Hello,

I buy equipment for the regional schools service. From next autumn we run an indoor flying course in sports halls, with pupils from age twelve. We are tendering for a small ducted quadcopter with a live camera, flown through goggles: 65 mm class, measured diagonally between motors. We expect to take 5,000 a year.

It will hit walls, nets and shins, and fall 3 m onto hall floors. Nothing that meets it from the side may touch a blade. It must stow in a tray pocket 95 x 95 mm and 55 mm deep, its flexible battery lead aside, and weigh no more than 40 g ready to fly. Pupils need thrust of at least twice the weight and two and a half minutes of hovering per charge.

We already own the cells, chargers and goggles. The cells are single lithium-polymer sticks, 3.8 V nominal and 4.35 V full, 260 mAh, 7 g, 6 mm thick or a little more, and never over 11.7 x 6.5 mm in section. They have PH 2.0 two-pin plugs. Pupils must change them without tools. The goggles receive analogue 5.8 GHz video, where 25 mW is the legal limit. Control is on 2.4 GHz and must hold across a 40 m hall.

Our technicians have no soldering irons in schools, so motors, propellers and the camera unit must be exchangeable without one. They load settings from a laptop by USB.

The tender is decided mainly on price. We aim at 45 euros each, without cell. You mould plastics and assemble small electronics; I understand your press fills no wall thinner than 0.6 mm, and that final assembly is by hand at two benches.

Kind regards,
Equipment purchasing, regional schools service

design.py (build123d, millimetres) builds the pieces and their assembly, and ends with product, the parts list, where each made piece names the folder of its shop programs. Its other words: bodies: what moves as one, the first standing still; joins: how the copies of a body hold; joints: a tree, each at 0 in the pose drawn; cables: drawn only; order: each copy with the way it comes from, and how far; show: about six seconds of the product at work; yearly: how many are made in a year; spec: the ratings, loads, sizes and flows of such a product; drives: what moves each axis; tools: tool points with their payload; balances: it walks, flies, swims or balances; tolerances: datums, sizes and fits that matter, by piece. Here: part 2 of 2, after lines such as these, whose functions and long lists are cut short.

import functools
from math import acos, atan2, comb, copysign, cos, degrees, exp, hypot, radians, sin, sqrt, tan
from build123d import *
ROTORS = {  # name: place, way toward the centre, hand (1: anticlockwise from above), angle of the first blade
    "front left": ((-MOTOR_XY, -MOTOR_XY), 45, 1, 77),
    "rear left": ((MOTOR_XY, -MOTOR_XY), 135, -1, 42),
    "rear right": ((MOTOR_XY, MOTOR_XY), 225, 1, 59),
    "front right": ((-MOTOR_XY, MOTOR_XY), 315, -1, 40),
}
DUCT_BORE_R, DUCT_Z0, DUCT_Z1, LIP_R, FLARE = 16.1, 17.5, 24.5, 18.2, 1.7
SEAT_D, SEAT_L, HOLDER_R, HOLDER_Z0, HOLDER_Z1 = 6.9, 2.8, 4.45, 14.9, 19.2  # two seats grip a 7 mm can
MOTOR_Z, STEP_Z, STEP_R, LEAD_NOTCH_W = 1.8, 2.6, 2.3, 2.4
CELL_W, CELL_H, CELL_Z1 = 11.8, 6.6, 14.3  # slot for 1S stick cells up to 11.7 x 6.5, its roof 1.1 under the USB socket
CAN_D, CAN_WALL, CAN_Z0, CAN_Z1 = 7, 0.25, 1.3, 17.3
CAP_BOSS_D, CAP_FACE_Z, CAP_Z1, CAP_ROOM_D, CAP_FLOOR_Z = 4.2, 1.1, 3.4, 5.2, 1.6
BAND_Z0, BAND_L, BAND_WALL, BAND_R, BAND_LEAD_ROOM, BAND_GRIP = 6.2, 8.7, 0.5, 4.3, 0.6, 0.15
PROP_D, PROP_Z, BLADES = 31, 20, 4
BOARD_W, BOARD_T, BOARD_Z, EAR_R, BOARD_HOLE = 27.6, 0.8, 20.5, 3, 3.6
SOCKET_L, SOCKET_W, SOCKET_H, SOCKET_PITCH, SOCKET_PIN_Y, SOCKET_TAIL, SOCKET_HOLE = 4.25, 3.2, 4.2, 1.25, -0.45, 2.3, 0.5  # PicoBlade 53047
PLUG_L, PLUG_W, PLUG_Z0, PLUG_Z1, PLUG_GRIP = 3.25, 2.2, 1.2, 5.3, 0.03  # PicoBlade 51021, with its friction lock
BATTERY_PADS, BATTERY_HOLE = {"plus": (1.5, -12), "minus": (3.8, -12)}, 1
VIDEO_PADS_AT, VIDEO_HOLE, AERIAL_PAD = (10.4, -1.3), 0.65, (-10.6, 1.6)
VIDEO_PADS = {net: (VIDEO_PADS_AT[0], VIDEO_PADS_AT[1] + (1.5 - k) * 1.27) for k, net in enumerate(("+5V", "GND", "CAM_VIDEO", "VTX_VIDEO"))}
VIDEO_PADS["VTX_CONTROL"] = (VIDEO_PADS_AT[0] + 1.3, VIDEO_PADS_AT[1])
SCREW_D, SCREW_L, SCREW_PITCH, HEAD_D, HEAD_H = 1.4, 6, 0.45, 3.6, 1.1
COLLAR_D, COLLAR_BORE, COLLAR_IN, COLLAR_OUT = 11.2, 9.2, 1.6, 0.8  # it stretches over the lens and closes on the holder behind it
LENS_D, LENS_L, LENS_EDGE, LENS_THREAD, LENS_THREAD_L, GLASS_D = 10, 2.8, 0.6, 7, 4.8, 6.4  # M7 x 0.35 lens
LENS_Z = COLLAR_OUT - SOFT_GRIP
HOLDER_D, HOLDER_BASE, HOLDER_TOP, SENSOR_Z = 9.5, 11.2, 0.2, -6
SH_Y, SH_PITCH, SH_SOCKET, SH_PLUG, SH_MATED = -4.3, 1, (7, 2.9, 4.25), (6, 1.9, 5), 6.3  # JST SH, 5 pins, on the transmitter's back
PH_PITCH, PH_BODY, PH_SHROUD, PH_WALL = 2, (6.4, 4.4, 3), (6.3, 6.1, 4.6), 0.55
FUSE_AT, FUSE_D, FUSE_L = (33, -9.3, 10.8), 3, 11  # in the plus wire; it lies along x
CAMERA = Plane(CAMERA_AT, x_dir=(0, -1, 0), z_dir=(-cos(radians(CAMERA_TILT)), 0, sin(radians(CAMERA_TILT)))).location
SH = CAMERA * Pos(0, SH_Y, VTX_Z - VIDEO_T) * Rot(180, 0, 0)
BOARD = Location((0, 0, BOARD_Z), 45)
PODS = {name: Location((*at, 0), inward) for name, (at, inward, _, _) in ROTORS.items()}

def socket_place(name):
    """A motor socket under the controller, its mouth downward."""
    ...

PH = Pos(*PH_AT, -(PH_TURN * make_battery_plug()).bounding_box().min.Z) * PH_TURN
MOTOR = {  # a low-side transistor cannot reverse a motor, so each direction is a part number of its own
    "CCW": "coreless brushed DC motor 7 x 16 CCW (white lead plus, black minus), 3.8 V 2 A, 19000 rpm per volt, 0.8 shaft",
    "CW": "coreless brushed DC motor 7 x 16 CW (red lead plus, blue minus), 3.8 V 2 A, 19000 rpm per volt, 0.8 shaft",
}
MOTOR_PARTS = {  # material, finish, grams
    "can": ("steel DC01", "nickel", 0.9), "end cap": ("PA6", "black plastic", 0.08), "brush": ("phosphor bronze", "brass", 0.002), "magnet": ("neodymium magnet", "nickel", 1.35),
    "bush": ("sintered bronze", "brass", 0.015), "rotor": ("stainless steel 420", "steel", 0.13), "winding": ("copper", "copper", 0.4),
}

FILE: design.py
TRANSMITTER = "5.8 GHz 40-channel video transmitter module, 15 mW at most, SmartAudio control, JST SH 5-pin socket, 5 V 0.8 W"  # the dipole's gain of 1.64 makes it 24.6 mW radiated
SCREW_THREAD = {"male": True, "d": SCREW_D, "pitch": -SCREW_PITCH, "from": [0, 0, 0], "to": [0, 0, -SCREW_L]}
LEAD_D, LEAD_Y, BATTERY_WIRE_D = 0.5, 0.35, 1.4


def run(place, *points):
    """Points and directions of a cable, given in a place's own coordinates."""
    turn = Location((0, 0, 0), place.orientation)
    return [["airframe", list((place * Pos(at)).position), list((turn * Pos(Vector(way).normalized())).position)] for at, way in points]


def motor_leads(name):
    """From the end cap up under the band, along the inner spoke, under the duct and up into the plug. White or red goes to pin 1, the cell's plus.
    The clockwise motor has its plus terminal on the other side, so its leads cross on the way."""
    hand, can, spoke, leads = ROTORS[name][2], CAN_D / 2 + BAND_LEAD_ROOM / 2, DUCT_Z0 - LEAD_D, []
    for pin, colour in zip((-1, 1), ("white", "black") if hand > 0 else ("red", "blue")):
        end, y = (PODS[name].inverse() * BOARD * socket_place(name) * Pos(pin * SOCKET_PITCH / 2, 0, PLUG_Z1)).position, pin * hand * LEAD_Y
        under = 1.5 * LEAD_D * (y * end.Y < 0 and hand < 0)
        leads.append({"d": LEAD_D, "finish": colour + " plastic", "through": run(
            PODS[name], ((CAP_BOSS_D / 2, y, MOTOR_Z + 0.2), (1, 0, 0)), ((can + 0.5, y, MOTOR_Z + 2.4), (0, 0, 1)), ((can, y, BAND_Z0 + 0.7), (0, 0, 1)), ((can, y, HOLDER_Z0), (0, 0, 1)),
            ((can + 2.1, y, spoke), (1, 0, 0)), ((11, y, spoke - under), (1, 0, 0)), ((end.X - 6, end.Y / 2 + pin * LEAD_Y, spoke - 2 - under), (1, end.Y / 6, -1.1)), ((end.X - 2.5, end.Y, end.Z - 2.5), (1, 0, 0)), (end, (0, 0, 1)))})
    return leads


def battery_wire(pole, colour, side, *way):
    """From its hole in the controller, outside the guard and back along the cell's side, to the plug."""
    return {"d": BATTERY_WIRE_D, "finish": colour + " plastic",
            "through": run(BOARD, ((*BATTERY_PADS[pole], 0), (0, 0, -1))) + run(Location(), *way) + run(PH, ((0, side * PH_PITCH / 2, 0), (1, 0, 0)))}


def fused(wire):
    """The plus wire in two lengths: from the controller to the fuse, and on from there to the plug."""
    return [{**wire, "through": wire["through"][:5]}, {**wire, "through": wire["through"][5:]}]


def video_wire(k, pad, colour):
    """From its hole in the controller to the plug, in a loop that lets the hood be lifted far enough to unplug it."""
    rise, y = Vector(6.2 + 0.7 * k, 5.2 - 0.6 * k, 33), (2 - k) * SH_PITCH
    fall = Vector(12.3 - 0.35 * k, y, 32)
    loop = run(Location(), (rise + Vector(0, 1, -5), (0, -0.2, 1)), (rise, (0, -0.15, 1)), ((rise + fall) / 2 + Vector(0, 0, 6 - 0.9 * k), fall - rise), (fall, (0.1, 0, -1)), ((9.6, y, 25.2), (-1, 0, -0.3)))
    return {"d": LEAD_D, "finish": colour + " plastic", "through": run(BOARD, ((*pad, BOARD_T), (0, 0, 1))) + loop + run(SH, ((-y, 0, SH_MATED), (0, 0, -1)))}


def receiver_aerial():
    # A quarter wave of wire, 31 long and open at its end, under the skirt and up the inside of the hood
    return {"d": LEAD_D, "finish": "grey plastic", "through": run(BOARD, ((*AERIAL_PAD, BOARD_T), (0, 0, 1))) + run(
        Location(), ((-6, -7.6, 24.4), (1, -0.4, 0.1)), ((0.3, -9.4, 24.8), (1, 0, 0.1)), ((2.8, -9.5, 28), (0, 0, 1)), ((2.8, -8.4, 43), (0, 0.12, 1)))}


NUMBERS = range(1, len(ROTORS) + 1)
HANDS = [hand for _, _, hand, _ in ROTORS.values()]
WAY = {k: "CCW" if hand > 0 else "CW" for k, hand in zip(NUMBERS, HANDS)}
COPY = {k: HANDS[:k].count(hand) for k, hand in zip(NUMBERS, HANDS)}
PROPELLER, CAN, ROTOR = [{k: f"{piece} {WAY[k]}-{COPY[k]}" for k in NUMBERS} for piece in ("Propeller", "Motor can", "Motor rotor")]
STATOR = {k: [f"Motor {part} {WAY[k]}-{COPY[k]}" for part in ("can", "end cap", "magnet")] + [f"Motor {part} {WAY[k]}-{2 * COPY[k] - i}" for part in ("bush", "brush") for i in (1, 0)] for k in NUMBERS}
ARMATURE = {k: [ROTOR[k], f"Motor winding {WAY[k]}-{COPY[k]}"] for k in NUMBERS}
UP, DOWN, SIGHT = [0, 0, 1], [0, 0, -1], Plane(CAMERA).z_dir


def spin(turns, *shares):
    """Angles of the four rotors: all run on by so many turns, each with its share."""
    return {f"{name} rotor": 360 * hand * (turns + share) for name, hand, share in zip(ROTORS, HANDS, shares)}


product = {
    "name": "65 mm ducted FPV quadcopter drone",
    "yearly": 5000,
    "pieces": {
        "Frame": {"folder": "frame", "material": "PP", "finish": "#7772b8 plastic"},
        "Canopy": {"folder": "canopy", "material": "TPU", "finish": "#d0140f plastic"},
        "Propeller CCW": {"folder": "propeller_ccw", "material": "PA6", "finish": "white plastic"},  # this press fills 0.6 mm in nylon, but only 0.9 in ABS and 1 in PC
        "Propeller CW": {"folder": "propeller_cw", "material": "PA6", "finish": "white plastic"},
        "Flight controller": {"folder": "flight_controller", "material": "FR4", "finish": "black plastic"},
        "Motor band": {"bought": "silicone tube 7 x 8, cut 8.7 long", "material": "silicone", "finish": "#008a55 plastic", "grams": 0.12},
        "Grommet": {"bought": "silicone damping grommet for whoop boards, 5 x 3.5, groove 3.6 x 0.8, bore 2.6", "material": "silicone", "finish": "#8c1410 plastic", "grams": 0.05},
        **{f"Motor {part} {way}": {"bought": name, "material": material, "finish": finish, "grams": grams} for way, name in MOTOR.items() for part, (material, finish, grams) in MOTOR_PARTS.items()},
        "Motor socket": {"bought": "PicoBlade header 53047-0210, 2 pins, 1.25 mm", "material": "PA6", "finish": "white plastic", "grams": 0.06},
        "Motor plug": {"bought": "PicoBlade plug 51021-0200, 2 pins, 1.25 mm", "material": "PA6", "finish": "white plastic", "grams": 0.04},
        "Screw": {"bought": "self-tapping screw M1.4 x 6, wide head, cross recess", "material": "steel", "finish": "blackened steel", "grams": 0.1, "threads": [SCREW_THREAD]},
        "Board screw": {"bought": "self-tapping screw M1.4 x 6, washer head 5, cross recess", "material": "steel", "finish": "blackened steel", "grams": 0.12, "threads": [SCREW_THREAD]},
        "Camera": {"bought": "micro FPV camera board 600 TVL, 5 V 0.3 W, with M7 holder", "material": "FR4", "finish": "black plastic", "grams": 1,
                   "threads": [{"male": False, "d": LENS_THREAD, "pitch": 0.35, "from": [0, 0, HOLDER_TOP], "to": [0, 0, SENSOR_Z + 1]}]},
        "Lens": {"bought": "M7 x 0.35 wide-angle lens", "material": "PC", "finish": "black plastic", "grams": 0.8,
                 "threads": [{"male": True, "d": LENS_THREAD, "pitch": 0.35, "from": [0, 0, LENS_Z], "to": [0, 0, LENS_Z - LENS_THREAD_L]}]},
        "Lens glass": {"bought": "M7 x 0.35 wide-angle lens", "material": "glass", "finish": "clear", "grams": 0.1},
        "Video transmitter": {"bought": TRANSMITTER, "material": "FR4", "finish": "#1c4a2e plastic", "grams": 1.1},
        "Video socket": {"bought": TRANSMITTER, "material": "PA6", "finish": "white plastic", "grams": 0.1},
        "Video plug": {"bought": "JST SH plug SHR-05V-S-B, 5 pins, 1.0 mm", "material": "PA6", "finish": "white plastic", "grams": 0.06},
        "Video antenna": {"bought": "5.8 GHz sleeved dipole antenna on 1.13 coax", "material": "PVC", "finish": "black plastic", "grams": 0.4},
        "Battery plug": {"bought": "battery connector PH 2.0, 2 solid pins", "material": "PA6", "finish": "#f0eee4 plastic", "grams": 0.3},
        "Fuse": {"bought": "axial fuse 10 A, 2.4 x 7.1, in shrink sleeve", "material": "PVC", "finish": "black plastic", "grams": 0.2},
    },
    "bodies": {"airframe": ["Frame-1"], **{f"{name} propeller": [PROPELLER[k], *ARMATURE[k]] for k, name in zip(NUMBERS, ROTORS)}},
    "joints": [{"name": f"{name} rotor", "type": "hinge", "on": "airframe", "moves": f"{name} propeller", "at": [*at, PROP_Z], "axis": UP} for name, (at, *_) in ROTORS.items()],
    # 0.5 mN m an ampere. In hover each rotor lifts 8.8 g at about 25500 rpm and 0.85 A; at 2 A and 40500 rpm it lifts about 22 g, 2.5 times its share; on a full cell one rotor reaches 45000 rpm for a moment
    "drives": [{"joint": f"{name} rotor", "by": [CAN[k], ROTOR[k]], "rated": 0.0007, "peak": 0.001, "speed": 270000} for k, name in zip(NUMBERS, ROTORS)],
    "tools": [{"on": "Frame-1", "at": [0, 0, CELL_Z1], "payload_kg": 0.007}],  # the pilot's cell in its cradle; none is fitted
    "balances": True,  # it flies
    "joins": [
        *[join for k in NUMBERS for join in (
            [CAN[k], "Frame-1", "press"], [f"Motor band-{k}", "Frame-1", "press"], [PROPELLER[k], ROTOR[k], "press"],
            [f"Motor socket-{k}", "Flight controller-1", "solder"], [f"Motor plug-{k}", f"Motor socket-{k}", "press"],
            [f"Grommet-{k}", "Flight controller-1", "snap"], [f"Grommet-{k}", "Frame-1", "press"])],
        ["Camera-1", "Canopy-1", "snap"], ["Lens-1", "Camera-1", "glue"],  # the lens comes focused and locked; the collar stretches over it, on the way in and out
        ["Video transmitter-1", "Camera-1", "solder"], ["Video antenna-1", "Video transmitter-1", "solder"], ["Video plug-1", "Video socket-1", "press"],
        ["Video antenna-1", "Canopy-1", "clamp"],  # four soft fins in the tail pinch its sleeve
    ],
    # Rails
    #   VBAT   1S cell, 3.8 V (4.35 V full), 8.5 A peak, about 4 A in hover: PH 2.0 plug, red and black 22 AWG wires, 10 A fuse F1 in the red one, J6; pulling the plug stops all
    #   +5V    step-up converter U5 from VBAT, or USB through D5, 0.5 A: camera, video transmitter and regulator
    #   +3V3   regulator U6 from +5V, 0.15 A: processor U1, gyro U2, video overlay U3, receiver U4
    # Drivers and inputs
    #   Motors, 2 A each at full throttle, 2.4 A for a moment: low-side transistors Q1 to Q4 (5 A) with freewheel diodes, sockets J1 to J4, two leads each; CCW on J1 and J3, CW on J2 and J4; no brakes or encoders
    #   Gyro and accelerometer U2 and the divider for the cell's voltage: on the board, read by U1
    #   Camera and video transmitter: five wires from J7 (+5V, ground, video in, video out, channel and power control from U1's USART1) to the video plug; the camera sits on the transmitter's header
    #   Receiver U4: wire aerial on J8; the firmware, which is no part of this design, stops the motors when the radio link is lost, and lands the craft when the cell stays below 3.3 V for 2 s
    "cables": [
        *[lead for name in ROTORS for lead in motor_leads(name)],
        *fused(battery_wire("plus", "#e02a1a", 1, ((13.6, -8.9, 16.2), (1, -0.15, -0.12)), ((19.9, -9, 14.4), (1, 0, -0.4)), ((28.9, -9, 11.4), (1, 0, -0.15)),
                            *[((FUSE_AT[0] + x, *FUSE_AT[1:]), (1, 0, 0)) for x in (0, FUSE_L)], ((47.5, -9.8, 10.2), (1, -0.45, -0.3)))),
        battery_wire("minus", "black", -1, ((15.2, -7.3, 16.3), (1, -0.12, -0.12)), ((21.5, -7.3, 14.6), (1, 0, -0.35)), ((30.2, -7.3, 12.4), (1, 0, 0)), ((40.2, -7.5, 13.7), (1, -0.08, 0)), ((46.8, -9.6, 12.2), (1, -0.9, -0.6))),
        *[video_wire(k, pad, colour) for k, (pad, colour) in enumerate(zip(VIDEO_PADS.values(), ("red", "black", "brown", "dark grey", "dark blue")))],
        receiver_aerial(),
    ],
    "order": [
        {"put": ["Frame-1"]},
        *[{"put": STATOR[k] + ARMATURE[k], "from": UP, "travel": 25} for k in NUMBERS],
        {"put": [f"Motor band-{k}" for k in NUMBERS], "from": DOWN, "travel": 18},
        {"group": "controller", "steps": [
            {"put": ["Flight controller-1"]},
            {"put": [f"Motor socket-{k}" for k in NUMBERS], "from": DOWN, "travel": 5},
            {"put": [f"Grommet-{k}" for k in NUMBERS], "from": UP, "travel": 5}]},
        {"put": ["@controller"], "from": UP, "travel": 15},
        {"put": ["Battery plug-1"], "from": UP, "travel": 10},  # it hangs on the controller's lead, and drops through between the guards first; the wires then slip round the left guard's end
        {"put": ["Fuse-1"], "from": DOWN, "travel": 10},  # soldered into the lead beforehand, it follows the plug between the guards
        {"put": ["Board screw-1"], "from": UP, "travel": 10},
        {"put": [f"Motor plug-{k}" for k in NUMBERS], "from": DOWN, "travel": 18},
        {"group": "camera", "steps": [
            {"put": ["Camera-1"]},
            {"put": ["Lens-1", "Lens glass-1"], "from": list(SIGHT), "travel": 8},
            {"put": ["Video transmitter-1", "Video socket-1"], "from": list(-SIGHT), "travel": 6}]},
        {"group": "hood", "steps": [
            {"put": ["Canopy-1"]},
            {"put": ["@camera"], "path": [list(-SIGHT * (LENS_Z + LENS_L + COLLAR_IN)), [0, 0, -22]]},
            {"put": ["Video antenna-1"], "path": [[4, 0, -4], [0, 0, -20]]},  # it is soldered on beforehand, and its coax bends as the camera goes in
            {"put": ["Video plug-1"], "path": [list(-SIGHT * (SH_SOCKET[2] - SH_MATED + SH_PLUG[2] + 0.5)), [0, 0, -8]]}]},  # its wires are soldered to the bare controller, with the battery lead
        {"put": ["@hood"], "from": UP, "travel": 15},
        {"put": ["Screw-1", "Screw-2", "Screw-3"], "from": UP, "travel": 10},
        {"put": list(PROPELLER.values()), "from": UP, "travel": 10},
    ],
    "show": [
        {"move": spin(1, 0, 0, 0, 0), "seconds": 1, "steady": True},
        {"move": spin(4, 0, 0, 0, 0), "seconds": 1, "steady": True},
        {"move": spin(6, 0, 1, 1, 0), "seconds": 1, "steady": True},
        {"move": spin(8, 1, 2, 1, 0), "seconds": 1, "steady": True},
        {"move": spin(10, 2, 2, 2, 0), "seconds": 1, "steady": True},
        {"move": spin(11, 2, 2, 2, 0), "seconds": 1, "steady": True},
    ],
    "tolerances": {"Frame": {"features": [{"at": [*at, HOLDER_Z0 + SEAT_L / 2], "d": SEAT_D, "size": [-0.05, 0.05]} for at, *_ in ROTORS.values()]}},
    "spec": {"grams": 26, "size": [None, 82.4, 49], "volts": 3.8},
}
